We are a young company that sells cobot welding cells, and customers are waiting for a way to turn heavy work in front of the robot. We need a floor-standing two-axis welding positioner: a fixture table that turns and tilts.

1. Volume is 60 a year. The first machines must reach customers before we settle the series, so nothing may wait for moulds, patterns or dies made for this product.
2. Load: 500 kg, its centre of gravity up to 125 mm off the table's axis and 250 mm above its face.
3. Travel: tilt at least 150° each way from level; table at least one full turn.
4. Speed: at least 55°/s in tilt and 70°/s at the table.
5. Taught positions repeat within ±0.2 mm, 500 mm from either axis.
6. Round work 1,000 mm in diameter and 500 mm high clears machine and floor throughout.
7. The level table face is 800 to 1,000 mm above the floor.
8. Fixtures are System 16: 16 mm bores at 50 mm pitch, on top and in the edges, 25 mm below the face. The face is at least 550 mm across.
9. Welding return: 400 A at 60% duty, kept out of the bearings. Its wear parts are changed with the table in place.
10. The load stays put when power fails.
11. Our cabinet drives two servo axes, three-phase 220 V, 4.5 kW together. Every lead to the machine unplugs, and none fits a wrong socket.
12. Without work, in any position, it stays within 2,100 x 1,200 x 1,600 mm (length, width, height). Customers' hoists lift 1,000 kg.
13. Floors are concrete, up to 20 mm out of level across the machine. Operators of up to 150 kg step on its base, and need somewhere to lay hand tools.
14. It works indoors at 5 to 40 °C, among spatter and grinding dust.
15. Our suppliers cover casting, forging, moulding, machining, gear cutting, sheet metal, welding, heat treatment, coating and electrical assembly.

**Design reasoning**

**What 500 kg asks of each axis**

The brief puts the load's centre 125 mm off the table's axis and 250 mm above its face. Fixtures get placed badly, so I size for 140 and 300 mm. The table axis works hardest when it lies horizontal: 4,905 N x 0.14 m = 687 Nm. The tilt torque depends on where the table sits relative to the tilt axis, so layout comes first.

**Bringing the table face up to the tilt axis**

A headstock and tailstock would share the load, but the second column stands where the robot needs access. A single column leaves three sides open.

A straight beam centred on the tilt axis would put the table face 267 mm above that axis. At the brief's limits the load's centre is then 532 mm away, which needs 2,610 Nm. I drop the beam in an L instead, so the face lies 6 mm below the axis. Even my harder load case is then 326 mm away and needs 1,599 Nm. The arm's own weight hangs below the axis and takes some of that away.

The axis stands 905 mm above the floor, so the face is at 899 mm. The table axis is 1,020 mm from the column, which leaves 708 mm to the hood on the arm's upright. Work at the brief's size clears the deck by about 100 mm at the worst tilt, and the return lead coiled there by about 60 mm.

The price is overhang. The tilt bearing sees 5.4 kNm from the load, about 1.0 from the table (101 kg x 9.81 x 0.97 m) and 1.7 from the arm (271 kg x 9.81 x 0.64 m), 8.1 kNm in all. Those masses are estimates.

**One bearing carries, the reducer only turns**

Each joint has a preloaded crossed roller slewing ring, 270 x 420 x 31 mm, rated at 30 kNm static. That is 3.7 times the tilt joint's moment. A hollow cycloidal reducer behind it drives the inner ring through a 1.21 mm spring steel plate. The plate passes torque but gives along the axis and in tilt, so the reducer's bearings do not fight the slewing ring. It is stiff radially, so the reducer must be set true to the ring within 0.01 mm at assembly.

Twelve M12 screws on a 312 mm circle hold the arm. The most loaded one sees 4 x 8,100 / (12 x 0.312) = 8.7 kN, well below the preload of an M12, about 40 kN even in class 8.8.

**A geared motor beside an open bore**

With the 34.86:1 reducer alone, the tilt motor would need 48 Nm at the brief's load, allowing 80% efficiency. A spur stage of 22:111 raises the ratio to 176 and moves the motor aside, which frees the bore for leads. The 3 kW motor gives 14.3 Nm, and the design case asks 1,599 / (176 x 0.8) = 11.4 Nm. The reducer's 1,960 Nm sets the rating.

The table has 22:89 and 36.75:1, together 149. Its 1.5 kW motor gives 850 Nm against 687. At 65°/s and 80°/s the motors run at 1,905 and 1,982 rpm, within their 2,000.

Each motor has a spring-applied brake, which must hold 9.1 Nm in tilt and 4.6 Nm at the table.

**Plate weldments with turned seats**

Castings would suit the shapes but need patterns. At 60 a year, laser-cut plate can change between batches. The column is a folded 9.5 mm plate, 460 wide and 350 deep, with two 12.7 mm ribs that carry the tilt seat's moment into its side walls. The arm is a closed box of 8 mm plate, 460 x 220 mm, with a 16 mm doubler round its mounting ring. These plates are S235; the welded seats and arm ring are S355.

Base, column, arm and table are each stress relieved whole at 600 °C. Bearing faces and pilots are machined afterwards, so shapes leave 0.4 mm for facing. The table's top is ground and its bores reamed after welding too. The hood, rear cover and belly cover are folded sheet; oversize holes and sponge pads take up their tolerances.

The base is welded tube with a tread deck on three bearers. Four M20 screws level it, and four M12 anchors keep it in its place in front of the robot.

**A current path that turns with the table**

A lead fixed to the table would wind up. Current instead passes from the table through a steel flange to a brass ring, and into two sprung copper-graphite brushes. Their faces total 24.4 cm², so 400 A is 16 A/cm². A 5 mm phenolic laminate disc, with collars and sleeves at the screws and dowels, separates the flange from the bearing. The brush holder is open behind: remove its cap and the brushes draw out under the table.

The ring wears as well, and in one piece it would come off only with the table and flange. It is therefore two halves, 10 mm thick, each held on the flange's rim by four M5 screws from the side, their heads 2.75 mm below the track. With the brushes out, a half slides out sideways: it is 29 mm high, and 42 mm lie open between the laminate disc and the table's underside. A joint and a screw under the brushes at once take 1.7 cm² from their faces, which makes 18 A/cm².

**Four leads through the tilt axis**

Two 70 mm² return leads and the table motor's power and encoder leads pass through a 70 mm bore. Split frames clamp them 0.72 m apart, so 180° of tilt is 250° per metre against the 360° they are rated for. The frames open 50 mm square, which lets finished leads through with their plugs on. Panel sockets differ in size or coding.

**Building and servicing it**

The column is screwed to the base. The tilt bearing goes in from the front and the reducer from behind; it is dialled true before the flex plate is clamped. The housing goes on after the hub, because it covers the reducer's screws, and the motor follows. The table joint is built into the arm on a bench. Four screws hold the tilt hub while the arm is craned on; the other twelve then pass through both. Leads, top panels, current parts and table follow; the hood, belly cover and rear cover close the machine.

Grease enters each reducer at a nipple under the rear or the belly cover. The table reducer's outlet plug is reached only with the table and flange lid off. That stays open: if the maker's grease interval falls within the machine's service, the table's top and the lid need a hole over the plug.

**Check against the brief**

1. Tooling: met if the turret press has a stock tool for the deck's tread; no other piece needs its own mould, pattern or die. Delivery dates for reducers and slewing rings are to be confirmed.
2. Load: met on torque, 1,960 Nm against 1,599 and 850 against 687.
3. Travel: met, ±180° and ±360°. There are no hard stops; the controller sets the limits.
4. Speed: met, 65 and 80°/s.
5. Repeatability: to be tested. Play in the spur stages is only about 0.04 mm at 500 mm, but the reducers add theirs, a figure I need from their maker before release. Separately, I estimate that full load moves the work about 1.15 mm, so seams must be taught with the work clamped on.
6. Work clearance: met, as above.
7. Face height: met, 899 mm.
8. Fixtures: met, 129 top bores and five in each edge, on a face 650 mm across flats.
9. Welding return: changing the wear parts is met, as brushes and ring halves both come out with the table in place. How the brushes run over the ring's joints and screws is to be tested. Heating at 400 A and insulation to be tested.
10. Power failure: brakes fitted, but the motors are specified without a brake torque. Their order must ask for more than the 9.1 and 4.6 Nm above; holding to be tested under load.
11. Supply and plugs: met at the socket panel, 3 + 1.5 kW. Inside the machine, the encoder plugs at the two motors are alike, but their leads cannot be swapped. The tilt motor's is about 0.7 m long, and the table motor is 2.4 m away along its lead: 0.8 up to the rear frame, 0.7 through the tilt axis and 0.9 down the arm.
12. Size: met, 1,828 x 1,088 mm, and about 1,416 mm high at the worst tilt. Mass is about 800 kg, lifted by two M16 eyes; to be weighed.
13. Floor and operator: met for the floor, the operator's weight and the tools; missed for stepping on the base safely. The levelling screws lift 32 mm, a bearer sees 107 MPa under 150 kg, against 235 at yield, and a tray is sunk into the column's top. But work swings within about 100 mm of the deck, which can crush a foot: a safety scanner must stop both axes before anyone is in reach, and only a button outside its field, with the deck in view, may start them again, since the coiled lead and low work hide the deck from the scanner. The scanner's place and field have to be worked out from the stopping time, and the field takes up floor in the cell.
14. Environment: lip seals, O-rings and covers protect the drives; to be tested.
15. Suppliers: met, as the made pieces need only machining, gear cutting, sheet metal, welding, heat treatment and coating.

The model that follows has no scanner. It must be settled before I release the machine for your customers.

design.py (build123d, millimetres) builds the pieces and their assembly, and ends with product, the parts list, where each made piece names the folder of its shop programs. Its other words: bodies: what moves as one, the first standing still; joins: how the copies of a body hold; joints: a tree, each at 0 in the pose drawn; couples: gears, screws, belts and cables; cables: drawn only; order: each copy with the way it comes from, and how far; show: about six seconds of the product at work; stands: false if it is held, hung or bolted down; mounted: what a wall, door or bench holds; carries: the load of its use; yearly: how many are made in a year; spec: the ratings, loads, sizes and flows of such a product; turn: leaves its place by turning; drives: what moves each axis; tools: tool points with their payload. Part 1 of 4:

FILE: design.py
"""Two-axis L-type servo welding positioner, 500 kg: a welded column tilts a welded arm, which turns an octagonal fixture table."""

import math
from dataclasses import dataclass

from build123d import *


# ---------------------------------------------------------------- stock and fits
T2, T3, T3H, T5, T6, T8, T10, T13, T16, T19, T25, T32 = 1.9, 2.66, 3.04, 4.76, 6.35, 7.94, 9.53, 12.7, 15.88, 19.05, 25.4, 31.75
FIT, WIDE_FIT = 0.04, 0.1  # play of a pilot, taken off its shaft; the wide one where two large turned faces meet
SEAM = 0.5  # each side of a folded corner that is welded up
COVER_R = 5  # inside the folds of the rear and belly covers
COVER_PLAY, COVER_HOLE, CUSHION_D = 1.5, 8, 20  # each side of a cover; sponge pads and wide holes at its screws take up what folds and weldment are off
SLOPE_PLAY = 0.3  # its flanges are free to spring
FACING = 0.4  # left on a mounting face or pilot until its weldment is done
EDGE_BREAK = 0.4  # ground at 45 degrees on the cut edges that a hand meets; a shop note that is not modelled
PITCH = {4: 0.7, 5: 0.8, 6: 1, 8: 1.25, 10: 1.5, 12: 1.75, 16: 2, 20: 2.5}
CLEAR = {4: 4.5, 5: 5.5, 6: 6.6, 8: 9, 10: 11, 12: 13.5, 16: 17.5, 20: 22}
COARSE = {4: 4.8, 5: 5.8, 6: 7}  # ISO 273, where a hole is cut before a fold
CLINCH = {4: (5.4, 7.9, 2), 6: (8.7, 11, 4)}  # self-clinching nuts: hole, body, height
CAP = {4: (7, 3), 5: (8.5, 4), 6: (10, 5), 8: (13, 6), 10: (16, 8), 12: (18, 10), 16: (24, 14), 20: (30, 17)}  # ISO 4762: head, key
BUTTON = {4: (7.6, 2.2, 2.5), 5: (9.5, 2.75, 3), 6: (10.5, 3.3, 4)}  # ISO 7380: head, height, key
SINK = {5: (10, 5.5), 8: (15, 22), 10: (17.5, 11), 12: (20, 13)}  # counterbores: diameter, depth

# ---------------------------------------------------------------- axes; x = 0 is the column's front face
AXIS_Z = 905
TABLE_X = 1020
PAYLOAD_KG, LOAD_OFF, LOAD_UP = 500, 140, 300  # its centre of gravity off the table's axis and above its face

# ---------------------------------------------------------------- base
BASE_X0, BASE_X1, BASE_HALF = -440, 750, 398
TUBE_W, TUBE_H, TUBE_R = 76.2, 127, 6
BASE_TOP = T25 + TUBE_H
RAIL_Y = BASE_HALF - TUBE_W / 2
CROSS_X = 85
VENT_D = 6
SLEEVE_D, SLEEVE_HOLE, SLEEVE_THREAD = 38, 38.1, 45
FOOT_XS = (-358, 708)
PAD_HALF, PAD_NEAR, PAD_FAR, PAD_TONGUE, PAD_UNDER = 93, 48, 146, 42, 70  # near and far: out from the rail's face
PAD_HOLE_X, PAD_HOLE_OUT = 58, 105
FOOT_GUSSET = [(0, 0), (118, 0), (118, 30), (24, 114), (0, 114)]
LEVEL_L = 80
DECK_X0, DECK_X1, DECK_HALF = 148, 744, 392
DECK_TOP = BASE_TOP + T3
LUG_L, LUG_W, LUG_H, LUG_PITCH, LUG_X0, LUG_COLUMNS, LUG_ROWS = 27, 3, 1.5, 38, 306, 12, 20
STRIP_X0, STRIP_X1 = 168, 287
CHANNEL_X, CHANNEL_W, CHANNEL_H = 205, 66, 20
CHANNEL_SCREWS = [(CHANNEL_X, y) for y in (-290, 0, 290)]
BEARER_W, BEARER_H, BEARER_PITCH, BEARER_N, BEARER_THREAD = 12, 40, 156, 3, 12  # they carry a person on the deck

# ---------------------------------------------------------------- column
PLATE_X0, PLATE_X1, PLATE_HALF = -425, 145, 390
PLATE_T = T32 - FACING
PLATE_TOP = BASE_TOP + PLATE_T
PLATE_WINDOW = (-320, -30, 195)  # x from, x to, half width
BOLT_XS, FRONT_BOLT_Y = (-365, -140, CROSS_X), 135
COLUMN_BOLTS = [(x, s * RAIL_Y) for x in BOLT_XS for s in (-1, 1)] + [(CROSS_X, s * FRONT_BOLT_Y) for s in (-1, 1)]
DOWEL_D, DOWEL_L, DOWEL_Y = 12, 40, 150
COLUMN_DOWELS = [(BASE_X0 + TUBE_W / 2, s * DOWEL_Y) for s in (-1, 1)]
COLUMN_BACK, COLUMN_HALF, COLUMN_TOP, COLUMN_R = -350, 230, 1165, 15
COLUMN_IN = COLUMN_HALF - T10
BACK_WINDOWS = [(240, 490, 180), (590, 1105, 185)]  # z from, z to, half width
GUSSET_TOP, GUSSET_Y = 520, 181
COLUMN_GUSSET = [(0, PLATE_TOP), (128, PLATE_TOP), (128, 235), (60, GUSSET_TOP), (0, GUSSET_TOP)]
SHELF_WINDOW = (-300, -80, 90)
SEAT_RIB_ZS, SEAT_RIB_DEEP, SEAT_RIB_LEG, SEAT_RIB_HALF = (684, 1092), 130, 300, 175  # below and above the reducer, they take the seat's moment to the side walls
DOUBLER_HOLES = [(-85, 482), (-72, 482), (-81, 457)]
BOSS_D, BOSS_L, COLUMN_EYE_X, ARM_EYE_X = 38, 25, -33, 690  # for two DIN 580 M16 eye bolts, either side of the machine's centre of gravity; the bare arm hangs level from its own
BOSS_PROUD = 10  # the column's boss stands through its plate, so that the eye turns clear of the rim
BAR_W, BAR_H = 38, 20
TOP_SUNK = 14
TRAY_X0, TRAY_X1, TRAY_HALF, TRAY_DEEP = COLUMN_BACK + BAR_W, -56, 140, 40
TRAY_NOTCH = (20, 14)  # half width, depth
SOCKET_X, SOCKET_Z, SOCKET_W, SOCKET_H, SOCKET_LAP = -175, 375, 220, 260, 22  # the socket plate on the far wall
SOCKET_SCREWS = [(a * (SOCKET_W / 2 - 10), b * (SOCKET_H / 2 - 10)) for a in (-1, 1) for b in (-1, 1)]
SOCKETS = {"tilt power": (40, 65), "turn power": (-40, 10), "tilt encoder": (40, 10), "turn encoder": (-40, 65), "switch": (50, -45)}
WELD_SOCKET, EARTH_SPOT = (-15, -70), (0, 92)
BATTERY_Y, BATTERY_Z, BATTERY_SCREWS = -55, 540, [(-34, 0), (34, 0)]  # under the rear cover

# rear cover, inside sizes
REAR_X, REAR_HALF, REAR_Z0, REAR_Z1 = -454, 180, 228, 1081
REAR_FOLD_X, REAR_EDGE_X, REAR_FOOT_Z, REAR_WIDE = -378, -314, 188, COLUMN_HALF + COVER_PLAY
REAR_EAR = [(-314, 222), (-300, 222), (-289, 238), (-289, 1033), (-304, 1055), (-314, 1055)]
REAR_SCREWS = [(-302, z) for z in (250, 635, 1020)]
REAR_TOP_SCREWS = [(COLUMN_BACK + BAR_W / 2, y) for y in (-160, -100, 100, 160)]

# ---------------------------------------------------------------- arm
ARM_BACK, ARM_FRONT, ARM_HALF, ARM_Z0, ARM_Z1, HEEL_R = 120, 306, 230, 522, 742, 170
ARM_IN, ARM_WIDE = ARM_HALF - T8, ARM_HALF + COVER_PLAY
SLOPE_Z, SLOPE_X = 845, 402
SLOPE = math.atan2(SLOPE_Z - ARM_Z1, SLOPE_X - ARM_FRONT)
UPRIGHT_SHOULDER, UPRIGHT_TOP, UPRIGHT_CAP = 935, 1130, 70  # under the hood
KNEE_R = 25  # in the sides, at the foot of the slope
KNEE_DROP, KNEE_BEND_R = 41, 16  # the top plate runs on under the slope cover, down to the heel doubler, and closes the box
KNEE_X = ARM_BACK + T8 + T16
KNEE = math.atan2(KNEE_DROP, SLOPE_X - KNEE_X)
NOSE_FLAT = 222
NOSE_HALF = math.sqrt(ARM_IN**2 - (NOSE_FLAT - T8) ** 2)
NOSE_ARC = math.degrees(math.acos(NOSE_HALF / ARM_IN))
RIB_XS, RIB_Z, RIB_WINDOW = (406, 716), 628, (110, 72)  # the window: half width, half height
BELLY_WINDOW = (750, 1165, 140)
TOP_WINDOW = (585, 650, 100)
LIP_TOP, SLOPE_FLANGE, SLOPE_HALF = 905, 56, ARM_IN - SLOPE_PLAY
SLOPE_SCREWS = [(ARM_FRONT + a * math.cos(SLOPE) - 43 * math.sin(SLOPE), SLOPE_Z - a * math.sin(SLOPE) - 43 * math.cos(SLOPE)) for a in (38, 98)]
PANEL_X0, PANEL_X1, PANEL_HALF = 460, 806, 221.5
PANEL_TOP = ARM_Z1 + T3H
FOOT_SCREWS = [(x, s * y) for x, y in ((436, 200), (424, 186)) for s in (-1, 1)]
PANEL_SCREWS = [(x, s * 206) for x in (520, 632, 744) for s in (-1, 1)]
HATCH_X0, HATCH_X1, HATCH_HALF, HATCH_LAP = 558, 716, 135, 22
HATCH_SCREWS = [(x, s * (HATCH_HALF - 11)) for x in (HATCH_X0 + 11, HATCH_X0 + 27, HATCH_X1 - 37) for s in (-1, 1)]

# hood, inside sizes: the half section from the skirt up
HOOD_X0, HOOD_X1 = 117, ARM_FRONT + T2
HOOD_SECTION = [(ARM_WIDE, 886), (ARM_WIDE, 936), (242, 964), (242, 1202), (97, 1348)]
HOOD_R, HOOD_FRAME_W, HOOD_ARCH = 3, 22, 178
HOOD_SCREWS = [(171, 912), (264, 912)]
FACE_SCREWS = [(0, 1337), (231, 1160)] + [(s * y, z) for y, z in ((88, 1337), (231, 1195), (231, 978)) for s in (-1, 1)]
LIP_SCREWS = [(y, 895) for y in (-204, -164, 0, 164, 204)]
APRON_SCREW = (0, 866)

# belly cover, inside sizes
BELLY_Z, BELLY_X0, BELLY_X1, BELLY_HALF = 427, 372, 955, 175
BELLY_RIM_X0, BELLY_RIM_X1, BELLY_RIM_Z, BELLY_FLANGE_Z, BELLY_CLIP = 334, 939, 520, 548, 18
BELLY_RAMP_X, BELLY_TAIL_X, BELLY_TAIL_HALF = 1075, 1195, 90
BELLY_SCREWS = [(x, 537) for x in (371, 637, 903)]
TAIL_SCREWS = [(1183, s * 60) for s in (-1, 1)]

# ---------------------------------------------------------------- joints: z = 0 is the seat's face, +z the output, +x the motor's side
RING_OD, RING_SPLIT, RING_ID, RING_W, RING_STEP = 420, 352, 270, 26, 5
RING_TOP = RING_STEP + RING_W
OUTER_PCD, OUTER_N, INNER_PCD, INNER_N = 388, 24, 312, 16
SEAT_OD, SEAT_PILOT, TILT_SEAT_X, TILT_SEAT_STEP, TURN_SEAT_Z = 410, 3, 35, 364, ARM_Z1 + 3
HUB_OD = 344
OUT_Z, OUT_N, CASE_N = 20, 9, 12
# The slewing ring alone carries the link. The reducer drives it through a flex plate, which passes torque but gives along the axis and in tilt.
FLEX_T, FLEX_OD = 1.21, 351
SHIM_T = RING_TOP - OUT_Z  # ground to the measured step; a second one clamps the flex plate
HUB_Z = RING_TOP + FLEX_T
SKIRT_OD, SKIRT_Z, SKIRT_TOP, HUB_RELIEF_D, HUB_RELIEF = 362, 27, 38, 286, 3  # the hub's skirt centres it on the inner ring
ZERO_D, ZERO_Z, ZERO_DEEP, ZERO_R, ZERO_L, ZERO_W, ZERO_OVER = 8, 47, 12, 222, 25, 20, 10  # at 0 degrees a gauge pin passes through the zero block into the hub
RING_NIPPLE_BACK = 30  # degrees from the zero block
VENT_ANGLE, VENT_WAY = 160, 16  # grease goes in at the housing, through the reducer, and out at the carrier's plug
PLUG_RING_ID, PLUG_RING_OD, PLUG_RING_T = 10.2, 13.5, 1  # the plug seals on a copper ring, DIN 7603
MODULE, PINION_TEETH, BACKLASH = 2, 22, 0.24
PINION_L, PINION_FACE, PINION_HUB = 40, 22, 36
WHEEL_FACE, WHEEL_WEB, WHEEL_BACK, WHEEL_N = 20, 10, 36, 6
REAR_SPIGOT, HOUSING_H, CAVITY_Z, SEAL_Z, SEAL_W, POCKET_D, POCKET_DEEP = 10, 72, 24, 3, 7, 52, 62
HOUSING_ANGLES = (45, 105, 165, 195, 255, 315)
MOTOR_SQUARE, MOTOR_SPIGOT, MOTOR_PCD, MOTOR_FLANGE, MOTOR_RECESS = 130, 110, 145, 12, 7  # 130 servo flange
SHAFT_D, SHAFT_L, SHAFT_SHOULDER, KEY_W, KEY_L, KEYWAY_TO = 22, 60, 7, 6, 32, 13.8  # key DIN 6885
JOURNAL_D = 30  # under the shaft seal
BRAKE_L, ENCODER_L, MOTOR_SOCKET_R, PLUG_R = 40, 42, 90, 76
PIPE_FLANGE, PIPE_COLLAR_Z, GROOVE_Z, GROOVE_W, GROOVE_DEEP = 6, 8, 12.5, 2.65, 1.6
PIPE_NOSE, PIPE_NOSE_L = 2.5, 6  # the cone that opens the seal's lip, DIN 3760
TILT_HUB_TOP, TILT_HUB_BORE, HUB_PILOT = ARM_BACK - TILT_SEAT_X, 250, 6
ARM_RING_OD, ARM_RING_ID, ARM_RING_T = 400, 220, 25
HEAD_WAY = 22  # the arm ring passes over the heads of the screws that hold the hub while the arm is off
HUB_DOWEL_D, HUB_DOWEL_L = 10, 30
LEAD_D, RETURN_D, TURN_POWER_D, ENCODER_D = 18, 16, 11, 8
ENTRY_W, ENTRY_T, ENTRY_WAY, ENTRY_KNEE_X = 84, 17, 50, 240  # split entry frames: finished leads pass the opening with their plugs and lugs on
ENTRY_STEP = ENTRY_WAY / 4
ENTRY_SCREWS = [(a * (ENTRY_W + ENTRY_WAY) / 4, b * (ENTRY_W + ENTRY_WAY) / 4) for a in (-1, 1) for b in (-1, 1)]
ENTRY_LEADS = {(1, -1): RETURN_D, (1, 1): RETURN_D, (-1, -1): TURN_POWER_D, (-1, 1): ENCODER_D}
BRACKET_W, BRACKET_L, BRACKET_R, BRACKET_FOOT, BRACKET_DROP = 90, 230, 85, 140, 45
BRACKET_SCREWS = [(-124, s * 28) for s in (-1, 1)]
FLAG_OD, FLAG_W, FLAG_BACK, SWITCH_R, SWITCH_L = 100, 20, 32, 62, 50


@dataclass(frozen=True)
class Connector:
    what: str
    d: int  # of the coupling thread
    pitch: float
    mount: int  # the panel socket's thread, 1.5 pitch
    af: int
    plug_l: int
    keys: tuple  # degrees


# No lead fits any socket but its own.
CONNECTORS = {"tilt power": Connector("M40 power, 630 V 70 A", 40, 1.5, 32, 46, 80, (0,)), "turn power": Connector("M23 power, 630 V 30 A", 23, 1, 25, 28, 60, (0,)),
              "tilt encoder": Connector("M17 signal, 12 poles, coding A", 17, 1, 20, 24, 50, (0, 100)), "turn encoder": Connector("M17 signal, 12 poles, coding B", 17, 1, 20, 24, 50, (0, 160)),
              "switch": Connector("M12 sensor, 4 poles", 12, 1, 16, 19, 40, (0,))}


@dataclass(frozen=True)
class Joint:
    name: str
    reducer: str
    ratio: float
    rated: int  # the reducer's, N m
    kilos: float
    length: int  # from the carrier's face to the case's back
    spigot: int
    flange: int
    case_pcd: int
    case_screw: tuple
    out_pcd: int
    out_screw: tuple
    crank_r: int
    crank_d: int
    disc_t: int
    seat_t: int
    pipe: int
    pipe_tail: int
    bearing: tuple  # of the centre gear: bore, outside, width
    teeth: int
    port: tuple  # of the grease nipple: radius, degrees
    zero_angle: int
    wall_z: int  # the outside of the plate that the seat is welded into
    motor: str
    motor_nm: float
    motor_kilos: float
    motor_l: int
    power_z: int

    back = property(lambda j: OUT_Z - j.length)
    flange_z = property(lambda j: j.back + REAR_SPIGOT)
    motor_z = property(lambda j: j.flange_z - HOUSING_H)
    centres = property(lambda j: MODULE * (j.teeth + PINION_TEETH) / 2)
    collar = property(lambda j: j.pipe + 4)
    pipe_pcd = property(lambda j: j.pipe + 18)
    wheel_bore = property(lambda j: j.bearing[0] + 12)
    wheel_pcd = property(lambda j: j.bearing[0] + 30)
    encoder_z = property(lambda j: ENCODER_L / 2 - j.motor_l)
    power = property(lambda j: CONNECTORS[f"{j.name.lower()} power"])
    signal = property(lambda j: CONNECTORS[f"{j.name.lower()} encoder"])
    total = property(lambda j: j.ratio * j.teeth / PINION_TEETH)


TILT = Joint("Tilt", "hollow cycloidal reducer 200C, 34.86:1, 1960 Nm", 34.86, 1960, 55.6, length=100, spigot=260, flange=348, case_pcd=316, case_screw=(12, 45),
             out_pcd=192, out_screw=(16, 45), crank_r=82, crank_d=26, disc_t=14, seat_t=40, pipe=80, pipe_tail=46, bearing=(100, 125, 13), teeth=111,
             port=(100, 55), zero_angle=135, wall_z=-TILT_SEAT_X,
             motor="AC servo motor 130 flange, 220 V 3 kW, 14.3 Nm, 2000 rpm, with oil seal, 24 V brake and absolute encoder", motor_nm=14.3, motor_kilos=17, motor_l=290, power_z=-90)
TURN = Joint("Turn", "hollow cycloidal reducer 100C, 36.75:1, 980 Nm", 36.75, 980, 19.5, length=72, spigot=200, flange=256, case_pcd=230, case_screw=(10, 30),
             out_pcd=142, out_screw=(12, 45), crank_r=62, crank_d=18, disc_t=9, seat_t=20, pipe=60, pipe_tail=8, bearing=(80, 100, 10), teeth=89,
             port=(76, 125), zero_angle=-45, wall_z=ARM_Z1 - TURN_SEAT_Z,
             motor="AC servo motor 130 flange, 220 V 1.5 kW, 7.2 Nm, 2000 rpm, with oil seal, 24 V brake and absolute encoder", motor_nm=7.2, motor_kilos=9, motor_l=190, power_z=-56)

# ---------------------------------------------------------------- table and welding return
TURN_HUB_TOP, BUSH_D, BUSH_DEEP, HUB_BORE = 57, 182, 6, 172
DISC_T, FLANGE_T, FLANGE_OD, FLANGE_PILOT, FLANGE_PILOT_H, FLANGE_PCD = 5, 30, 356, 270, 5, 212
FLANGE_Z = TURN_SEAT_Z + TURN_HUB_TOP + DISC_T
FLANGE_WELL, FLANGE_FLOOR, LINER_T, WASHER_PLATE_W = 246, 12, 3, 26  # the screws lie in a covered well, on a steel plate that spreads their load over the laminate
COLLAR_D, SLEEVE_OD, FLANGE_DOWEL_L, FLANGE_DOWEL_ANGLES = 16, 18, 30, (20, 180)
FLANGE_TOP, WASHER_PLATE_Z, LINER_OD, LID_OD = FLANGE_T + FLANGE_PILOT_H, FLANGE_FLOOR + LINER_T, FLANGE_WELL - 1, FLANGE_PILOT - 2
LID_T, LID_THREAD, TABLE_DOWEL_R, TABLE_DOWEL_Z = 4, 8, 155, 10
TRACK_OD, TRACK_GAP, TRACK_THREAD, TRACK_ANGLES = 376, 1, 14, [22.5 + 45 * k for k in range(8)]  # the current ring is two halves, screwed on from the side
TABLE_AF, TABLE_RIM, TABLE_DEEP, TABLE_RIB, TABLE_RIB_AT = 650, 10, 38, 8, 125
TABLE_FOOT_OD, TABLE_FOOT_T = 350, 12
TABLE_UNDER = FLANGE_Z + FLANGE_T + TABLE_FOOT_T
TABLE_T = T13 - FACING
TABLE_Z = TABLE_UNDER + TABLE_DEEP + TABLE_T
BORE_D, BORE_PITCH, BORE_MOUTH, EDGE_DROP = 16, 50, 18, 25  # fixture system 16: 13 rows on its standard grid
TABLE_BORES = [(i * BORE_PITCH, k * BORE_PITCH) for i in range(-6, 7) for k in range(-6, 7) if abs(i) + abs(k) <= 8]
TABLE_SCREWS = [p for p in TABLE_BORES if 145 < math.hypot(*p) < 160]  # they drop through the bores
POST_R, POST_ANGLE, POST_T, POST_W, POST_FOOT, POST_FOOT_T, POST_OVER = 302, 24, 20, 25, 56, 12, 15
POST_SCREWS, POST_HOLE = [(-16, 0), (-42, 0)], 12.5
BRUSH_UP = FLANGE_Z + FLANGE_T / 2 - PANEL_TOP
# the brush gear lies under the table
BRUSH_W, BRUSH_H, BRUSH_R, BRUSH_PLAY, BRUSH_ASIDE, BRUSH_BACK, BRUSH_CUP = 50, 25, 6, 0.3, 31, 222, 8  # back: from the table's axis
HOLDER_W, HOLDER_H, HOLDER_L, HOLDER_FRONT, HOLDER_SCREW_Y, HOLDER_THREAD = 164, 35, 50, 192, 75, 22
CAP_W, CAP_SCREWS, CAP_THREAD = 144, [(-63, 0), (63, 0)], 18
BLOCK_R, BLOCK_T, BLOCK_WELL, BLOCK_SCREWS = 231, 30, 19, [(-45, 0), (45, 0)]
BLOCK_H = BRUSH_UP - HOLDER_H / 2
HOLDER_SCREWS = [(s * HOLDER_SCREW_Y, 0) for s in (-1, 1)]
SHUNT_D, SHUNT_ASIDE, THIN_NUT_H, WASHER_T, TERMINAL_L = 10, 14, 6, 2.5, 50
PALM_W, LUG_T, LUG_PALM, LUG_END, LUG_BARREL, LUG_ANGLE = 24, 3.5, 19, 55, 16.5, 30  # the lugs are clamped metal to metal, ahead of the post
SHUNT_LUG_W, SHUNT_LUG_T, SHUNT_LUG_END, SHUNT_LUG_BARREL, SHUNT_LUG_ANGLE = 22, 3, 48, 14, 100
SPRING_WIRE, SPRING_OD, SPRING_COILS, SPRING_FREE = 1.6, 16, 8, 48
SPRING_FITTED = HOLDER_FRONT + HOLDER_L - BRUSH_BACK + BRUSH_CUP
GROMMET_D, GROMMET_ASIDE = 28, 34
COIL_X, COIL_Y, COIL_R, COIL_RISE = 606, 85, 122, 1.2
COIL_Z, COIL_STEPS, TIE_D = DECK_TOP + LUG_H + LEAD_D / 2 + 0.5, 42, 4

# ---------------------------------------------------------------- places
UP = (Align.CENTER, Align.CENTER, Align.MIN)
DOWN = (Align.CENTER, Align.CENTER, Align.MAX)
FLIP = Rot(180, 0, 0)
TILT_AT = Plane((TILT_SEAT_X, 0, AXIS_Z), x_dir=(0, 0, -1), z_dir=(1, 0, 0)).location
TURN_AT = Plane((TABLE_X, 0, TURN_SEAT_Z), x_dir=(-1, 0, 0), z_dir=(0, 0, 1)).location
TILT_MOTOR_AT = TILT_AT * Pos(TILT.centres, 0, TILT.motor_z)
TURN_MOTOR_AT = TURN_AT * Pos(TURN.centres, 0, TURN.motor_z)
JOINTS = [(TILT, TILT_AT), (TURN, TURN_AT)]
MOTORS = [(TILT, TILT_MOTOR_AT), (TURN, TURN_MOTOR_AT)]
FLANGE_AT = TURN_AT * Pos(0, 0, TURN_HUB_TOP + DISC_T)
BRACKET_AT = TILT_AT * Pos(0, 0, TILT.motor_z)
ARM_RING_AT = TILT_AT * Pos(0, 0, TILT_HUB_TOP)
SOCKETS_AT = Plane((SOCKET_X, COLUMN_HALF + T6, SOCKET_Z), x_dir=(1, 0, 0), z_dir=(0, -1, 0)).location  # z points into the column
KNEE_AT = Pos(ENTRY_KNEE_X, 0, ARM_Z1 - (SLOPE_X - ENTRY_KNEE_X) * math.tan(KNEE)) * Rot(0, -math.degrees(KNEE), 0)
ENTRIES_AT = [BRACKET_AT * Pos(0, 0, -BRACKET_L) * Rot(0, 180, 0), KNEE_AT]
BATTERY_AT = Plane((COLUMN_BACK, BATTERY_Y, BATTERY_Z), x_dir=(0, 1, 0), z_dir=(-1, 0, 0)).location
POSTS_AT = [Pos(TABLE_X, 0, PANEL_TOP) * Rot(0, 0, 180 + s * POST_ANGLE) * Pos(POST_R, 0, 0) for s in (1, -1)]
POST_FACES_AT = [at * Pos(0, 0, BRUSH_UP) * Rot(0, 90, 0) for at in POSTS_AT]  # on the post's inner face: z points outward, x down
BRUSHES_AT = Plane((TABLE_X, 0, PANEL_TOP + BRUSH_UP), x_dir=(0, -1, 0), z_dir=(-1, 0, 0)).location  # z points away from the table's axis, y up
BLOCK_AT = Pos(TABLE_X - BLOCK_R, 0, PANEL_TOP) * Rot(0, 0, 90)
POST_HOLES = [tuple((at * Pos(*p)).position)[:2] for at in POSTS_AT for p in POST_SCREWS] + [tuple((BLOCK_AT * Pos(*p)).position)[:2] for p in BLOCK_SCREWS]
LEAD_HOLES = [tuple((at * Pos(-THIN_NUT_H - LUG_BARREL / 2, -s * GROMMET_ASIDE)).position)[:2] for at, s in zip(POSTS_AT, (1, -1))]


def level(z):
    return Plane.XY.offset(z)


def across(x):
    """Sketch axes y and z, facing +x."""
    return Plane.YZ.offset(x)


def along(y):
    """Sketch axes x and z, facing -y."""
    return Plane.XZ.offset(-y)


def polar(r, degrees):
    return r * math.cos(math.radians(degrees)), r * math.sin(math.radians(degrees))


def circle_of(pcd, count, start=0):
    return [polar(pcd / 2, start + 360 * k / count) for k in range(count)]


def both_sides(half):
    """A half section (y, z, ...), mirrored about the mid-plane."""
    return [*half, *((-p[0], *p[1:]) for p in reversed(half))]


OUTER_SCREWS = circle_of(OUTER_PCD, OUTER_N, 180 / OUTER_N)
INNER_SCREWS = circle_of(INNER_PCD, INNER_N, 180 / INNER_N)
TILT_HUB_SCREWS = INNER_SCREWS[2::4]
ARM_SCREWS = [p for p in INNER_SCREWS if p not in TILT_HUB_SCREWS]
MOTOR_SCREWS = circle_of(MOTOR_PCD, 4, 45)
FLANGE_SCREWS = circle_of(FLANGE_PCD, OUT_N)
HUB_DOWEL = (-INNER_PCD / 2, 0)
FLANGE_DOWELS = [polar(FLANGE_PCD / 2, a) for a in FLANGE_DOWEL_ANGLES]
TABLE_DOWEL = polar(TABLE_DOWEL_R, 45)
HUB_FIXTURE_HOLES = circle_of(250, 3)  # the turn hub is screwed to the mill's plate by them
LID_SCREWS = circle_of((FLANGE_WELL + FLANGE_PILOT) / 2, 4)


def case_screws(j):
    return circle_of(j.case_pcd, CASE_N)


def out_screws(j):
    return circle_of(j.out_pcd, OUT_N, 180 / OUT_N)


def housing_screws(j):
    return [polar(j.case_pcd / 2, a) for a in HOUSING_ANGLES]


def wheel_screws(j):
    return circle_of(j.wheel_pcd, WHEEL_N)


def pipe_screws(j):
    return circle_of(j.pipe_pcd, 4, 45)


def motor_screws(j):
    return [(j.centres + x, y) for x, y in MOTOR_SCREWS]


def vent(j):
    return polar(j.out_pcd / 2, VENT_ANGLE)


def zero_plane(j):
    """Tangent to the hub, at its zero hole."""
    return Plane(Rot(0, 0, j.zero_angle) * across(HUB_OD / 2).location * Pos(0, ZERO_Z))


def track_plane(angle, r):
    """Tangent to the table flange's side, or to the current ring's, at a screw."""
    return Plane(Rot(0, 0, angle) * across(r).location * Pos(0, FLANGE_T / 2))


# ---------------------------------------------------------------- sketches and features
def outline(points, plane=Plane.XY):
    """A polygon; a third number rounds its corner."""
    with BuildSketch(plane) as sketch:
        Polygon(*[p[:2] for p in points], align=None)
        for p in points:
            if len(p) > 2:
                fillet(sketch.vertices().sort_by_distance(p[:2])[0], p[2])
    return sketch.sketch


def oblong(x0, x1, y0, y1, r=0, plane=Plane.XY):
    return outline([(x, y, r) if r else (x, y) for x, y in ((x0, y0), (x1, y0), (x1, y1), (x0, y1))], plane)


def window(x0, x1, half, r=25, plane=Plane.XY):
    return oblong(x0, x1, -half, half, r, plane)


def beside(points, t):
    """The polyline that runs t to the left of this one."""
    ways = [(Vector(b[:2]) - Vector(a[:2])).normalized() for a, b in zip(points, points[1:])]
    lefts = [Vector(-w.Y, w.X) for w in (ways[0], *ways, ways[-1])]
    return [tuple(Vector(p[:2]) + (a + b) * (t / (1 + a.dot(b))))[:2] for p, a, b in zip(points, lefts, lefts[1:])]


def bent(points, t, r, plane=Plane.XY):
    """The section of a bent sheet: the metal lies left of the points, and each bend has the inner radius r."""
    left = [(b[0] - a[0]) * (c[1] - b[1]) > (b[1] - a[1]) * (c[0] - b[0]) for a, b, c in zip(points, points[1:], points[2:])]
    other = beside(points, t)
    face = [points[0], *((*p, r + t * inward) for p, inward in zip(points[1:], left)), points[-1]]
    back = [other[0], *((*p, r + t * (not inward)) for p, inward in zip(other[1:], left)), other[-1]]
    return outline(face + back[::-1], plane)


def trimmed(corners, at, way, by):
    """What is left of a panel beyond the distance by from at, along way."""
    out = []
    for a, b in zip(corners, corners[1:] + corners[:1]):
        p, q = (a - at).dot(way) - by, (b - at).dot(way) - by
        out += [a] * (p >= 0) + [a + (b - a) * (p / (p - q)) for _ in range(p * q < 0)]
    return out


def folded(panels, t, r, metal):
    """A sheet folded from flat panels, given by their corners on one of its faces. The metal lies toward metal from the first panel;
    each further panel hangs by its first edge on an earlier one. Other edges that meet are left a seam apart."""
    given = [[Vector(p) for p in corners] for corners in panels]
    cut, normals, folds = [list(c) for c in given], [Vector(metal).normalized()], {}

    def inward(k, a, b):
        way = normals[k].cross(b - a).normalized()
        return way if max((p - a).dot(way) for p in given[k]) > 0.01 else -way

    for k, (a, b, *rest) in enumerate(given[1:], 1):
        on = next(i for i in range(k) if all(abs((p - given[i][0]).dot(normals[i])) < 1e-4 for p in (a, b)))
        edge, before = (b - a).normalized(), -inward(on, a, b)
        after = (rest[0] - a - edge * (rest[0] - a).dot(edge)).normalized()
        pivot, angle = before.cross(after).normalized(), before.get_angle(after)
        normals.append(normals[on].rotate(Axis((0, 0, 0), pivot), angle))
        radius = r + t if after.dot(normals[on]) > 0 else -r
        setback = abs(radius) * math.tan(math.radians(angle / 2))
        cut[on], cut[k] = trimmed(cut[on], a, -before, setback), trimmed(cut[k], a, after, setback)
        folds[on, k] = (a - before * setback, a + after * setback, before, after, pivot, angle, radius)
    for i in range(len(given)):
        for k in range(i):
            shared = [p for p in given[i] if p in given[k]]
            for n in (i, k) * (len(shared) == 2 and (k, i) not in folds):
                cut[n] = trimmed(cut[n], shared[0], inward(n, *shared), SEAM)
    with BuildPart() as sheet:
        parts = [Solid.extrude(Face(Wire.make_polygon(c)), n * t) for c, n in zip(cut, normals)]
        for (on, k), (start, end, before, after, pivot, angle, radius) in folds.items():
            spans = [[(p - start).dot(pivot) for p in cut[n] if abs((p - at).dot(way)) < 1e-4] for n, at, way in ((on, start, before), (k, end, after))]
            a, b = start + pivot * max(map(min, spans)), start + pivot * min(map(max, spans))
            section = Face(Wire.make_polygon([a, b, b + normals[on] * t, a + normals[on] * t]))
            parts.append(Solid.revolve(section, angle, Axis(start + normals[on] * radius, pivot)))
        add(parts)
    return sheet.part


def chamfered(points):
    """A turned section (radius, z); a third number breaks its corner."""
    out = []
    for before, p, after in zip(points[-1:] + points, points, points[1:] + points[:1]):
        steps = [(Vector(q[:2]) - Vector(p[:2])).normalized() * p[2] for q in (before, after)] if len(p) > 2 else [Vector()]
        out += [(p[0] + s.X, p[1] + s.Y) for s in steps]
    return out


def section(points):
    return outline(chamfered(points), Plane.XZ)


def toothed(teeth, plane):
    """Involute spur teeth, 20 degrees, with a tooth on +x."""
    pitch = MODULE * teeth / 2
    base, root, tip = pitch * math.cos(math.radians(20)), pitch - 1.25 * MODULE, pitch + MODULE
    start = max(base, root)

    def half(r):
        unrolled = [math.tan(a) - a for a in (math.radians(20), math.acos(base / max(r, base)))]
        return math.degrees((math.pi * MODULE - BACKLASH) / (4 * pitch) + unrolled[0] - unrolled[1])

    with BuildSketch(plane) as sketch:
        with BuildLine():
            for k in range(teeth):
                at = 360 * k / teeth
                for side in (-1, 1):
                    ThreePointArc(*[polar(r, at + side * half(r)) for r in (start, pitch, tip)])
                    if root < base:
                        Line(polar(root, at + side * half(root)), polar(base, at + side * half(base)))
                Line(polar(tip, at - half(tip)), polar(tip, at + half(tip)))
                Line(polar(root, at + half(root)), polar(root, at + 360 / teeth - half(root)))
        make_face()
    return sketch.sketch


def drill(plane, spots, d, depth):
    """Holes into the part that is being built, down from the plane."""
    with Locations(plane), Locations(*spots):
        Cylinder(d / 2, depth, align=DOWN, mode=Mode.SUBTRACT)


def tap(plane, spots, d, depth):
    """Blind threads, drilled three pitches deeper."""
    drill(plane, spots, d, depth)
    drill(plane, spots, round(d - PITCH[d] + 0.01, 1), depth + 3 * PITCH[d])


def counterbore(plane, spots, d, depth):
    drill(plane, spots, CLEAR[d], depth)
    drill(plane, spots, *SINK[d])


def mouth(plane, spots, d, wide):
    """The 90 degree lead-in of a bore."""
    with Locations(plane), Locations(*spots):
        Cone(d / 2, wide / 2, (wide - d) / 2, align=DOWN, mode=Mode.SUBTRACT)


def under(z):
    """The face at z that looks down; its sketch y runs the other way."""
    return Plane((0, 0, z), x_dir=(1, 0, 0), z_dir=(0, 0, -1))


def hexagon(af, z=0):
    with BuildSketch(level(z)) as sketch:
        RegularPolygon(af / 2, 6, major_radius=False)
    return sketch.sketch


# ---------------------------------------------------------------- base
def rail(length, mitred):
    """Tube along x, standing on z = 0; mitres leave its -y side the longer."""
    with BuildPart() as tube:
        with BuildSketch(across(-length / 2)):
            with Locations((0, TUBE_H / 2)):
                RectangleRounded(TUBE_W, TUBE_H, TUBE_R)
                RectangleRounded(TUBE_W - 2 * T5, TUBE_H - 2 * T5, TUBE_R - T5, mode=Mode.SUBTRACT)
        extrude(amount=length)
        if mitred:
            plan = both_sides([(length / 2 + 1, -TUBE_W / 2 - 1), (length / 2 - TUBE_W - 1, TUBE_W / 2 + 1)])
            extrude(outline(plan), amount=TUBE_H, dir=(0, 0, 1), mode=Mode.INTERSECT)
    return tube.part


def make_side_rail():
    with BuildPart() as tube:
        add(rail(BASE_X1 - BASE_X0, True))
        drill(level(TUBE_H), [(x - (BASE_X0 + BASE_X1) / 2, 0) for x in BOLT_XS], SLEEVE_HOLE, TUBE_H)
    return tube.part


def make_end_rail():
    with BuildPart() as tube:
        add(rail(2 * BASE_HALF, True))
        drill(level(TUBE_H), [(s * DOWEL_Y, 0) for s in (-1, 1)], DOWEL_D, T5)
        drill(under(0), [(0, 0)], VENT_D, T5)
    return tube.part


def make_cross_rail():
    with BuildPart() as tube:
        add(rail(2 * (BASE_HALF - TUBE_W), False))
        drill(level(TUBE_H), [(s * FRONT_BOLT_Y, 0) for s in (-1, 1)], SLEEVE_HOLE, TUBE_H)
        drill(under(0), [(0, 0)], VENT_D, T5)
    return tube.part


def make_threaded_sleeve():
    with BuildPart() as sleeve:
        Cylinder(SLEEVE_D / 2, TUBE_H, align=UP)
        tap(level(TUBE_H), [(0, 0)], 20, SLEEVE_THREAD)
    return sleeve.part


def make_foot_pad():
    """y = 0 is the rail's outer face."""
    with BuildPart() as pad:
        plan = both_sides([(PAD_HALF, -PAD_FAR, 14), (PAD_HALF, -PAD_NEAR, 14), (PAD_TONGUE, -PAD_NEAR, 20), (PAD_TONGUE, PAD_UNDER)])
        extrude(outline(plan), amount=T25, dir=(0, 0, 1))
        drill(level(T25), [(PAD_HOLE_X, -PAD_HOLE_OUT)], 20, T25)
        drill(level(T25), [(-PAD_HOLE_X, -PAD_HOLE_OUT)], CLEAR[12], T25)
    return pad.part


def make_foot_gusset():
    with BuildPart() as gusset:
        extrude(outline(FOOT_GUSSET), amount=T16, dir=(0, 0, 1))
    return gusset.part


TREAD = [(LUG_X0 + i * LUG_PITCH, (k - (LUG_ROWS - 1) / 2) * LUG_PITCH, 45 if (i + k) % 2 else -45) for i in range(LUG_COLUMNS) for k in range(LUG_ROWS)]


def make_tread_deck():
    with BuildPart() as lug:
        with BuildSketch():
            SlotOverall(LUG_L + 2 * LUG_H, LUG_W + 2 * LUG_H)
        extrude(amount=LUG_H, taper=45)
    with BuildPart() as deck:
        extrude(window(DECK_X0, DECK_X1, DECK_HALF, 0), amount=T3)
        drill(level(T3), CHANNEL_SCREWS, COARSE[5], T3)
        for z, mode in ((T3, Mode.ADD), (0, Mode.SUBTRACT)):
            with Locations(*[Location((x, y, z), (0, 0, angle)) for x, y, angle in TREAD]):
                add(lug.part, mode=mode)
    return deck.part


def make_deck_bearer():
    with BuildPart() as bearer:
        Box(BEARER_W, 2 * (BASE_HALF - TUBE_W), BEARER_H, align=DOWN)
        tap(Plane.XY, [(0, y) for _, y in CHANNEL_SCREWS], 5, BEARER_THREAD)
    return bearer.part


def make_channel_strip():
    with BuildPart() as strip:
        extrude(window(STRIP_X0, STRIP_X1, DECK_HALF, 2), amount=T2)
        drill(level(T2), CHANNEL_SCREWS, COARSE[5], T2)
    return strip.part


def make_cable_channel():
    with BuildPart() as channel:
        w = CHANNEL_W / 2
        extrude(bent([(-w, CHANNEL_H), (-w, 0), (w, 0), (w, CHANNEL_H)], T3, T3, Plane.XZ), amount=DECK_HALF, both=True)
        drill(level(T3), [(0, y) for _, y in CHANNEL_SCREWS], COARSE[5], T3)
    return channel.part


# ---------------------------------------------------------------- column
def make_foot_plate():
    with BuildPart() as plate:
        extrude(window(PLATE_X0, PLATE_X1, PLATE_HALF, 3), amount=PLATE_T)
        extrude(window(*PLATE_WINDOW, 30), amount=PLATE_T, mode=Mode.SUBTRACT)
        drill(level(PLATE_T), COLUMN_BOLTS, CLEAR[20], PLATE_T)
        drill(level(PLATE_T), COLUMN_DOWELS, DOWEL_D, PLATE_T)
    return plate.part


def make_column_shell():
    with BuildPart() as shell:
        plan = [(COLUMN_BACK, -COLUMN_HALF), (0, -COLUMN_HALF), (0, COLUMN_HALF), (COLUMN_BACK, COLUMN_HALF)]
        extrude(bent(plan, T10, COLUMN_R, level(PLATE_TOP)), amount=COLUMN_TOP - PLATE_TOP, dir=(0, 0, 1))
        drill(across(0), [(0, AXIS_Z)], TILT_SEAT_STEP + 1, T10)
        drill(along(-COLUMN_HALF), REAR_SCREWS, 6, 2 * COLUMN_HALF)
        w, h = SOCKET_W / 2 - SOCKET_LAP, SOCKET_H / 2 - SOCKET_LAP
        extrude(oblong(SOCKET_X - w, SOCKET_X + w, SOCKET_Z - h, SOCKET_Z + h, 15, along(COLUMN_HALF)), amount=T10, mode=Mode.SUBTRACT)
        drill(along(COLUMN_IN), [(SOCKET_X + x, SOCKET_Z + z) for x, z in SOCKET_SCREWS], 6, T10)
    return shell.part


def make_column_back():
    with BuildPart() as back:
        extrude(oblong(-COLUMN_IN, COLUMN_IN, PLATE_TOP, COLUMN_TOP - BAR_H), amount=T6)
        for z0, z1, half in BACK_WINDOWS:
            extrude(oblong(-half, half, z0, z1, 25), amount=T6, mode=Mode.SUBTRACT)
        drill(level(T6), [(BATTERY_Y + y, BATTERY_Z) for y, _ in BATTERY_SCREWS], 4, T6)
    return back.part


def column_inside(x0):
    return outline([(x0, -COLUMN_IN), (-T10, -COLUMN_IN, COLUMN_R + 1), (-T10, COLUMN_IN, COLUMN_R + 1), (x0, COLUMN_IN)])


def make_column_shelf():
    with BuildPart() as shelf:
        extrude(column_inside(COLUMN_BACK + T6), amount=T6)
        extrude(window(*SHELF_WINDOW), amount=T6, mode=Mode.SUBTRACT)
    return shelf.part


def make_seat_rib():
    with BuildPart() as rib:
        extrude(column_inside(-SEAT_RIB_LEG), amount=T13)
        extrude(window(COLUMN_BACK - SEAT_RIB_DEEP, -SEAT_RIB_DEEP, SEAT_RIB_HALF, 80), amount=T13, mode=Mode.SUBTRACT)
    return rib.part


def make_lifting_boss():
    """Welded through the column's top, and under the arm's."""
    with BuildPart() as boss:
        Cylinder(BOSS_D / 2, BOSS_L, align=DOWN)
        drill(Plane.XY, [(0, 0)], 16, BOSS_L)
    return boss.part


def make_column_top():
    with BuildPart() as top:
        extrude(column_inside(TRAY_X0), amount=T6)
        extrude(window(TRAY_X0, TRAY_X1 + 0.1, TRAY_HALF + 0.1, 0), amount=T6, mode=Mode.SUBTRACT)
        drill(level(T6), [(COLUMN_EYE_X, 0)], BOSS_D + 0.2, T6)
    return top.part


def make_top_bar():
    with BuildPart() as bar:
        Box(BAR_W, 2 * COLUMN_IN, BAR_H, align=DOWN)
        drill(Plane.XY, [(0, y) for _, y in REAR_TOP_SCREWS], 6, BAR_H)
    return bar.part


def make_top_tray():
    x0, x1, y = TRAY_X0 + T3, TRAY_X1 - T3, TRAY_HALF - T3
    floor = [(x0, -y), (x1, -y), (x1, y), (x0, y)]
    walls = [[(*a, T3), (*b, T3), (*b, TRAY_DEEP), (*a, TRAY_DEEP)] for a, b in zip(floor, floor[1:] + floor[:1])]
    half, deep = TRAY_NOTCH
    with BuildPart() as tray:
        add(folded([[(*p, T3) for p in floor], *walls], T3, T3, (0, 0, -1)))
        extrude(oblong(-half, half, TRAY_DEEP - deep, TRAY_DEEP + deep, 5, across(x1)), amount=T3, mode=Mode.SUBTRACT)
    return tray.part


def make_column_doubler():
    with BuildPart() as doubler:
        extrude(oblong(-GUSSET_Y, GUSSET_Y, PLATE_TOP, GUSSET_TOP), amount=T10)
        drill(level(T10), DOUBLER_HOLES, 6, T10)
    return doubler.part


def make_column_gusset():
    with BuildPart() as gusset:
        extrude(outline(COLUMN_GUSSET), amount=T19, dir=(0, 0, 1))
    return gusset.part


def make_rear_cover():
    back = [(REAR_X, y, z) for y, z in both_sides([(REAR_HALF, REAR_Z0), (REAR_HALF, REAR_Z1)])]
    rim = [(REAR_FOLD_X, y, z) for y, z in both_sides([(REAR_WIDE, REAR_FOOT_Z), (REAR_WIDE, COLUMN_TOP)])]
    facets = [[back[k - 1], back[k], rim[k], rim[k - 1]] for k in range(4)]
    flank = [(REAR_FOLD_X, COLUMN_TOP), (REAR_FOLD_X, REAR_FOOT_Z), (REAR_EDGE_X, REAR_FOOT_Z), *REAR_EAR, (REAR_EDGE_X, COLUMN_TOP)]
    flanks = [[(x, s * REAR_WIDE, z) for x, z in flank] for s in (-1, 1)]
    top = [rim[1], rim[2], (REAR_EDGE_X, -REAR_WIDE, COLUMN_TOP), (REAR_EDGE_X, REAR_WIDE, COLUMN_TOP)]
    with BuildPart() as cover:
        add(folded([back, *facets, *flanks, top], T2, COVER_R, (-1, 0, 0)))
        drill(along(-REAR_WIDE - T2), REAR_SCREWS, COVER_HOLE, 2 * (REAR_WIDE + T2))
        drill(level(COLUMN_TOP + T2), REAR_TOP_SCREWS, COVER_HOLE, T2)
    return cover.part


def make_socket_plate():
    with BuildPart() as plate:
        extrude(window(-SOCKET_W / 2, SOCKET_W / 2, SOCKET_H / 2, 6), amount=T6)
        drill(level(T6), SOCKET_SCREWS, CLEAR[6], T6)
        for name, spot in SOCKETS.items():
            drill(level(T6), [spot], CONNECTORS[name].mount, T6)
        drill(level(T6), [WELD_SOCKET], 32, T6)  # M32 x 1.5
        drill(level(T6), [EARTH_SPOT], 6, T6)
    return plate.part

def entry_holes(plane, t):
    """The opening and the threads of an entry frame."""
    extrude(window(-ENTRY_WAY / 2, ENTRY_WAY / 2, ENTRY_WAY / 2, 5, plane), amount=t, dir=-plane.z_dir, mode=Mode.SUBTRACT)
    drill(plane, ENTRY_SCREWS, 5, t)


def make_gland_bracket():
    """Its foot lies under z = 0, on the back of the tilt housing."""
    with BuildPart() as bracket:
        path = [(BRACKET_DROP, T5 - BRACKET_L), (-BRACKET_R, T5 - BRACKET_L), (-BRACKET_R, 0), (-BRACKET_FOOT, 0)]
        extrude(bent(path, T5, T5, Plane.XZ), amount=BRACKET_W / 2, both=True)
        drill(Plane.XY, BRACKET_SCREWS, CLEAR[6], T5)
        entry_holes(level(T5 - BRACKET_L), T5)
        drill(across(-BRACKET_R), [(0, -FLAG_BACK)], 12, T5)  # M12 x 1
    return bracket.part


# ---------------------------------------------------------------- arm
def make_arm_side_near():
    profile = [(ARM_BACK, ARM_Z0, HEEL_R), (TABLE_X, ARM_Z0), (TABLE_X, ARM_Z1), (SLOPE_X, ARM_Z1, KNEE_R), (ARM_FRONT, SLOPE_Z), (ARM_FRONT, UPRIGHT_SHOULDER),
               (ARM_BACK + UPRIGHT_CAP, UPRIGHT_TOP), (ARM_BACK, UPRIGHT_TOP)]
    with BuildPart() as side:
        extrude(outline(profile, along(-ARM_IN)), amount=T8, dir=(0, -1, 0))
        revolve(oblong(-ARM_HALF, -ARM_IN, ARM_Z0, ARM_Z1, 0, across(TABLE_X)), Axis((TABLE_X, 0, 0), (0, 0, 1)), NOSE_ARC)  # the rolled nose
        drill(along(-ARM_HALF), HOOD_SCREWS + BELLY_SCREWS, 6, T8)
        drill(along(-ARM_HALF), SLOPE_SCREWS, COARSE[6], T8)
    return side.part


def make_arm_side_far():
    with BuildPart() as side:
        add(make_arm_side_near())
        mirror(about=Plane.XZ, mode=Mode.REPLACE)
    return side.part


def arm_plan(x0):
    """The room between the arm's sides, from x0 to the nose."""
    with BuildSketch() as plan:
        with Locations((TABLE_X, 0)):
            Circle(ARM_IN)
        add(window(x0, TABLE_X, ARM_IN, 0))
        add(window(x0, TABLE_X + NOSE_FLAT - T8, ARM_HALF, 0), mode=Mode.INTERSECT)
    return plan.sketch


def make_heel_plate():
    with BuildPart() as heel:
        extrude(bent([(ARM_BACK, UPRIGHT_TOP), (ARM_BACK, ARM_Z0), (TABLE_X + ARM_HALF, ARM_Z0)], T8, HEEL_R - T8, Plane.XZ), amount=ARM_IN, both=True)
        extrude(arm_plan(0), amount=UPRIGHT_TOP, mode=Mode.INTERSECT)
        drill(across(ARM_BACK + T8), [(0, AXIS_Z)], ARM_RING_OD + 0.2, T8)
        x0, x1, half = BELLY_WINDOW
        extrude(outline([(x0, -half, 90), (x1, -half, half - 10), (x1, half, half - 10), (x0, half, 90)], level(ARM_Z0)), amount=T8, mode=Mode.SUBTRACT)
        drill(level(ARM_Z0 + T8), TAIL_SCREWS, 6, T8)
    return heel.part


def make_heel_doubler():
    """It takes the ring's moment to the arm's sides"""
    with BuildPart() as doubler:
        extrude(oblong(-ARM_IN, ARM_IN, ARM_Z0 + HEEL_R, UPRIGHT_TOP - T8), amount=T16)
        drill(level(T16), [(0, AXIS_Z)], ARM_RING_OD + 0.2, T16)
    return doubler.part


KNEE_FACE = Plane(Pos(0, 0, T8 - ARM_Z1) * KNEE_AT)


def make_arm_top():
    """z = 0 is its underside."""
    with BuildPart() as top:
        extrude(bent([(TABLE_X + ARM_HALF, T8), (SLOPE_X, T8), (KNEE_X, T8 - KNEE_DROP)], T8, KNEE_BEND_R, Plane.XZ), amount=ARM_IN, both=True)
        extrude(arm_plan(0), amount=2 * KNEE_DROP, both=True, mode=Mode.INTERSECT)
        extrude(window(*TOP_WINDOW, 30), amount=T8, mode=Mode.SUBTRACT)
        drill(level(T8), [(TABLE_X, 0)], SEAT_OD + 0.2, T8)
        drill(level(T8), LEAD_HOLES, GROMMET_D + 10, T8)
        drill(level(T8), [(ARM_EYE_X, 0)], CLEAR[16], T8)
        entry_holes(KNEE_FACE, T8)
        drill(level(T8), FOOT_SCREWS + PANEL_SCREWS + HATCH_SCREWS, 5, T8)
        drill(level(T8), POST_HOLES, 6, T8)
    return top.part


def make_nose_plate():
    with BuildPart() as nose:
        extrude(oblong(-NOSE_HALF, NOSE_HALF, ARM_Z0, ARM_Z1), amount=T8)
    return nose.part


def make_arm_cap():
    with BuildPart() as cap:
        extrude(window(ARM_BACK + T8, ARM_BACK + UPRIGHT_CAP, ARM_IN, 0), amount=T8)
    return cap.part


def make_arm_rib():
    w, h = RIB_WINDOW
    with BuildPart() as rib:
        extrude(oblong(-ARM_IN, ARM_IN, ARM_Z0 + T8, ARM_Z1 - T8), amount=T8)
        extrude(oblong(-w, w, RIB_Z - h, RIB_Z + h, 40), amount=T8, mode=Mode.SUBTRACT)
    return rib.part


def arm_ring_section():
    ro, ri = ARM_RING_OD / 2, ARM_RING_ID / 2
    return [(ri, HUB_PILOT + 1, 1), (RING_ID / 2, HUB_PILOT + 1), (RING_ID / 2, 0, 1), (ro, 0, 1), (ro, ARM_RING_T, 1), (ri, ARM_RING_T, 1)]


def make_arm_ring():
    with BuildPart() as ring:
        revolve(section(arm_ring_section()), Axis.Z)
        drill(level(ARM_RING_T), ARM_SCREWS, CLEAR[12], ARM_RING_T)
        drill(level(ARM_RING_T), TILT_HUB_SCREWS, HEAD_WAY, ARM_RING_T)
        drill(level(ARM_RING_T), [HUB_DOWEL], HUB_DOWEL_D, ARM_RING_T)
    return ring.part


def make_slope_cover():
    y, narrow = SLOPE_HALF, SLOPE_HALF - 2 * T3H
    foot_x = SLOPE_X - T3H / math.tan(SLOPE)
    down, inward = Vector(math.cos(SLOPE), 0, -math.sin(SLOPE)), Vector(-math.sin(SLOPE), 0, -math.cos(SLOPE))
    slope = [(ARM_FRONT, -y, SLOPE_Z), (ARM_FRONT, y, SLOPE_Z), (foot_x, y, PANEL_TOP), (foot_x, -y, PANEL_TOP)]
    lip = [(ARM_FRONT, *p) for p in both_sides([(narrow, LIP_TOP), (narrow, SLOPE_Z)])]
    foot = [(foot_x, -PANEL_HALF, PANEL_TOP), (foot_x, PANEL_HALF, PANEL_TOP), (PANEL_X0 - 1, PANEL_HALF, PANEL_TOP), (PANEL_X0 - 1, -PANEL_HALF, PANEL_TOP)]
    edges = [(Vector(slope[a]) + down * 5, Vector(slope[b]) - down * 5) for a, b in ((0, 3), (1, 2))]
    flanges = [trimmed([a, b, b + inward * SLOPE_FLANGE, a + inward * SLOPE_FLANGE], KNEE_AT.position, Plane(KNEE_AT).z_dir, 1.5) for a, b in edges]
    with BuildPart() as cover:
        add(folded([slope, lip[1:] + lip[:1], foot, *flanges], T3H, T3H, inward))
        drill(along(-ARM_IN), SLOPE_SCREWS, CLINCH[6][0], 2 * ARM_IN)
        drill(across(ARM_FRONT), [*LIP_SCREWS, APRON_SCREW], CLINCH[4][0], T3H)
        drill(level(PANEL_TOP), FOOT_SCREWS, COARSE[5], T3H)
    return cover.part


def make_top_panel():
    with BuildPart() as panel:
        extrude(window(PANEL_X0, PANEL_X1, PANEL_HALF, 2), amount=T3H)
        extrude(window(HATCH_X0 + HATCH_LAP, ARM_EYE_X + BOSS_D / 2, HATCH_HALF - HATCH_LAP, 12), amount=T3H, mode=Mode.SUBTRACT)
        drill(level(T3H), PANEL_SCREWS + HATCH_SCREWS, CLEAR[5], T3H)
        drill(level(T3H), POST_HOLES, CLEAR[6], T3H)
        drill(level(T3H), LEAD_HOLES, GROMMET_D, T3H)
    return panel.part


def make_hatch():
    with BuildPart() as hatch:
        extrude(window(HATCH_X0, HATCH_X1, HATCH_HALF, 3), amount=T3H)
        drill(level(T3H), HATCH_SCREWS, CLEAR[5], T3H)
    return hatch.part


HOOD_INSIDE = both_sides(HOOD_SECTION)[::-1]


def hood_outline(path, r):
    """The area within one of the hood's sections."""
    return outline([path[0], *((*p, r) for p in path[1:-1]), path[-1]])


def make_hood_shell():
    with BuildPart() as shell:
        extrude(bent(HOOD_INSIDE, T2, HOOD_R, across(HOOD_X0)), amount=HOOD_X1 - HOOD_X0, dir=(1, 0, 0))
        drill(along(-ARM_WIDE - T2), HOOD_SCREWS, COVER_HOLE, 2 * (ARM_WIDE + T2))
    return shell.part


def make_hood_back():
    with BuildPart() as back:
        extrude(hood_outline(HOOD_INSIDE, HOOD_R + T2), amount=T2, dir=(0, 0, 1))
        extrude(window(-HOOD_ARCH, HOOD_ARCH, AXIS_Z, 0), amount=T2, mode=Mode.SUBTRACT)  # the arch that drops over the hub
        drill(level(T2), [(0, AXIS_Z)], 2 * HOOD_ARCH, T2)
    return back.part


def make_hood_frame():
    path = HOOD_INSIDE[2:-2]
    with BuildPart() as frame:
        outer = [path[0], *((*p, HOOD_R + T2) for p in path[1:-1]), path[-1]]
        extrude(outline(outer + beside(path, -HOOD_FRAME_W)[::-1]), amount=T5, dir=(0, 0, 1))
        drill(level(T5), FACE_SCREWS, 4, T5)
    return frame.part


def make_hood_face():
    with BuildPart() as face:
        extrude(hood_outline(beside(HOOD_INSIDE, T2), HOOD_R + T2), amount=T2, dir=(0, 0, 1))
        drill(level(T2), FACE_SCREWS + LIP_SCREWS, COARSE[4], T2)
    return face.part


def make_hood_apron():
    with BuildPart() as apron:
        extrude(oblong(0.2 - ARM_HALF, ARM_HALF - 0.2, SLOPE_Z + 2, LIP_TOP), amount=T2)
        drill(level(T2), [*LIP_SCREWS, APRON_SCREW], COARSE[4], T2)
    return apron.part


def make_belly_cover():
    def corners(s):
        floor = (BELLY_X0, s * BELLY_HALF, BELLY_Z), (BELLY_X1, s * BELLY_HALF, BELLY_Z)
        rim = (BELLY_RIM_X0, s * ARM_WIDE, BELLY_RIM_Z), (BELLY_RIM_X1, s * ARM_WIDE, BELLY_RIM_Z)
        return (*floor, *rim, (BELLY_RAMP_X, s * BELLY_HALF, ARM_Z0))

    near, far = corners(-1), corners(1)
    panels = [[near[0], near[1], far[1], far[0]], [near[0], far[0], far[2], near[2]], [near[1], far[1], far[4], near[4]],
              [near[4], far[4], (BELLY_TAIL_X, BELLY_TAIL_HALF, ARM_Z0), (BELLY_TAIL_X, -BELLY_TAIL_HALF, ARM_Z0)]]
    for floor0, floor1, rim0, rim1, ramp in (near, far):
        flange = [rim0, rim1, (BELLY_RIM_X1 - BELLY_CLIP, rim1[1], BELLY_FLANGE_Z), (BELLY_RIM_X0 + BELLY_CLIP, rim0[1], BELLY_FLANGE_Z)]
        panels += [[floor0, floor1, rim1, rim0], flange, [floor1, rim1, ramp]]
    with BuildPart() as cover:
        add(folded(panels, T2, COVER_R, (0, 0, -1)))
        drill(along(-ARM_WIDE - T2), BELLY_SCREWS, COVER_HOLE, 2 * (ARM_WIDE + T2))
        drill(level(ARM_Z0), TAIL_SCREWS, COVER_HOLE, T2)
    return cover.part


# ---------------------------------------------------------------- joints, made pieces
def seat_section(j):
    ri, ro, pilot = j.spigot / 2, SEAT_OD / 2, (RING_SPLIT - FIT) / 2
    rear = [(TILT_SEAT_STEP / 2, -j.seat_t, 1), (TILT_SEAT_STEP / 2, -TILT_SEAT_X), (ro, -TILT_SEAT_X, 1)] if j is TILT else [(ro, -j.seat_t, 1)]
    return [(ri, -j.seat_t, 1), *rear, (ro, 0, 1), (pilot, 0), (pilot, SEAT_PILOT, 0.8), (ri, SEAT_PILOT, 1)]


SEAT_THREAD = 20


def make_seat(j):
    with BuildPart() as seat:
        revolve(section(seat_section(j)), Axis.Z)
        (tap if j.seat_t > SEAT_THREAD else drill)(Plane.XY, OUTER_SCREWS, 10, SEAT_THREAD)
        drill(level(SEAT_PILOT), case_screws(j), j.case_screw[0], j.seat_t + SEAT_PILOT)
    return seat.part
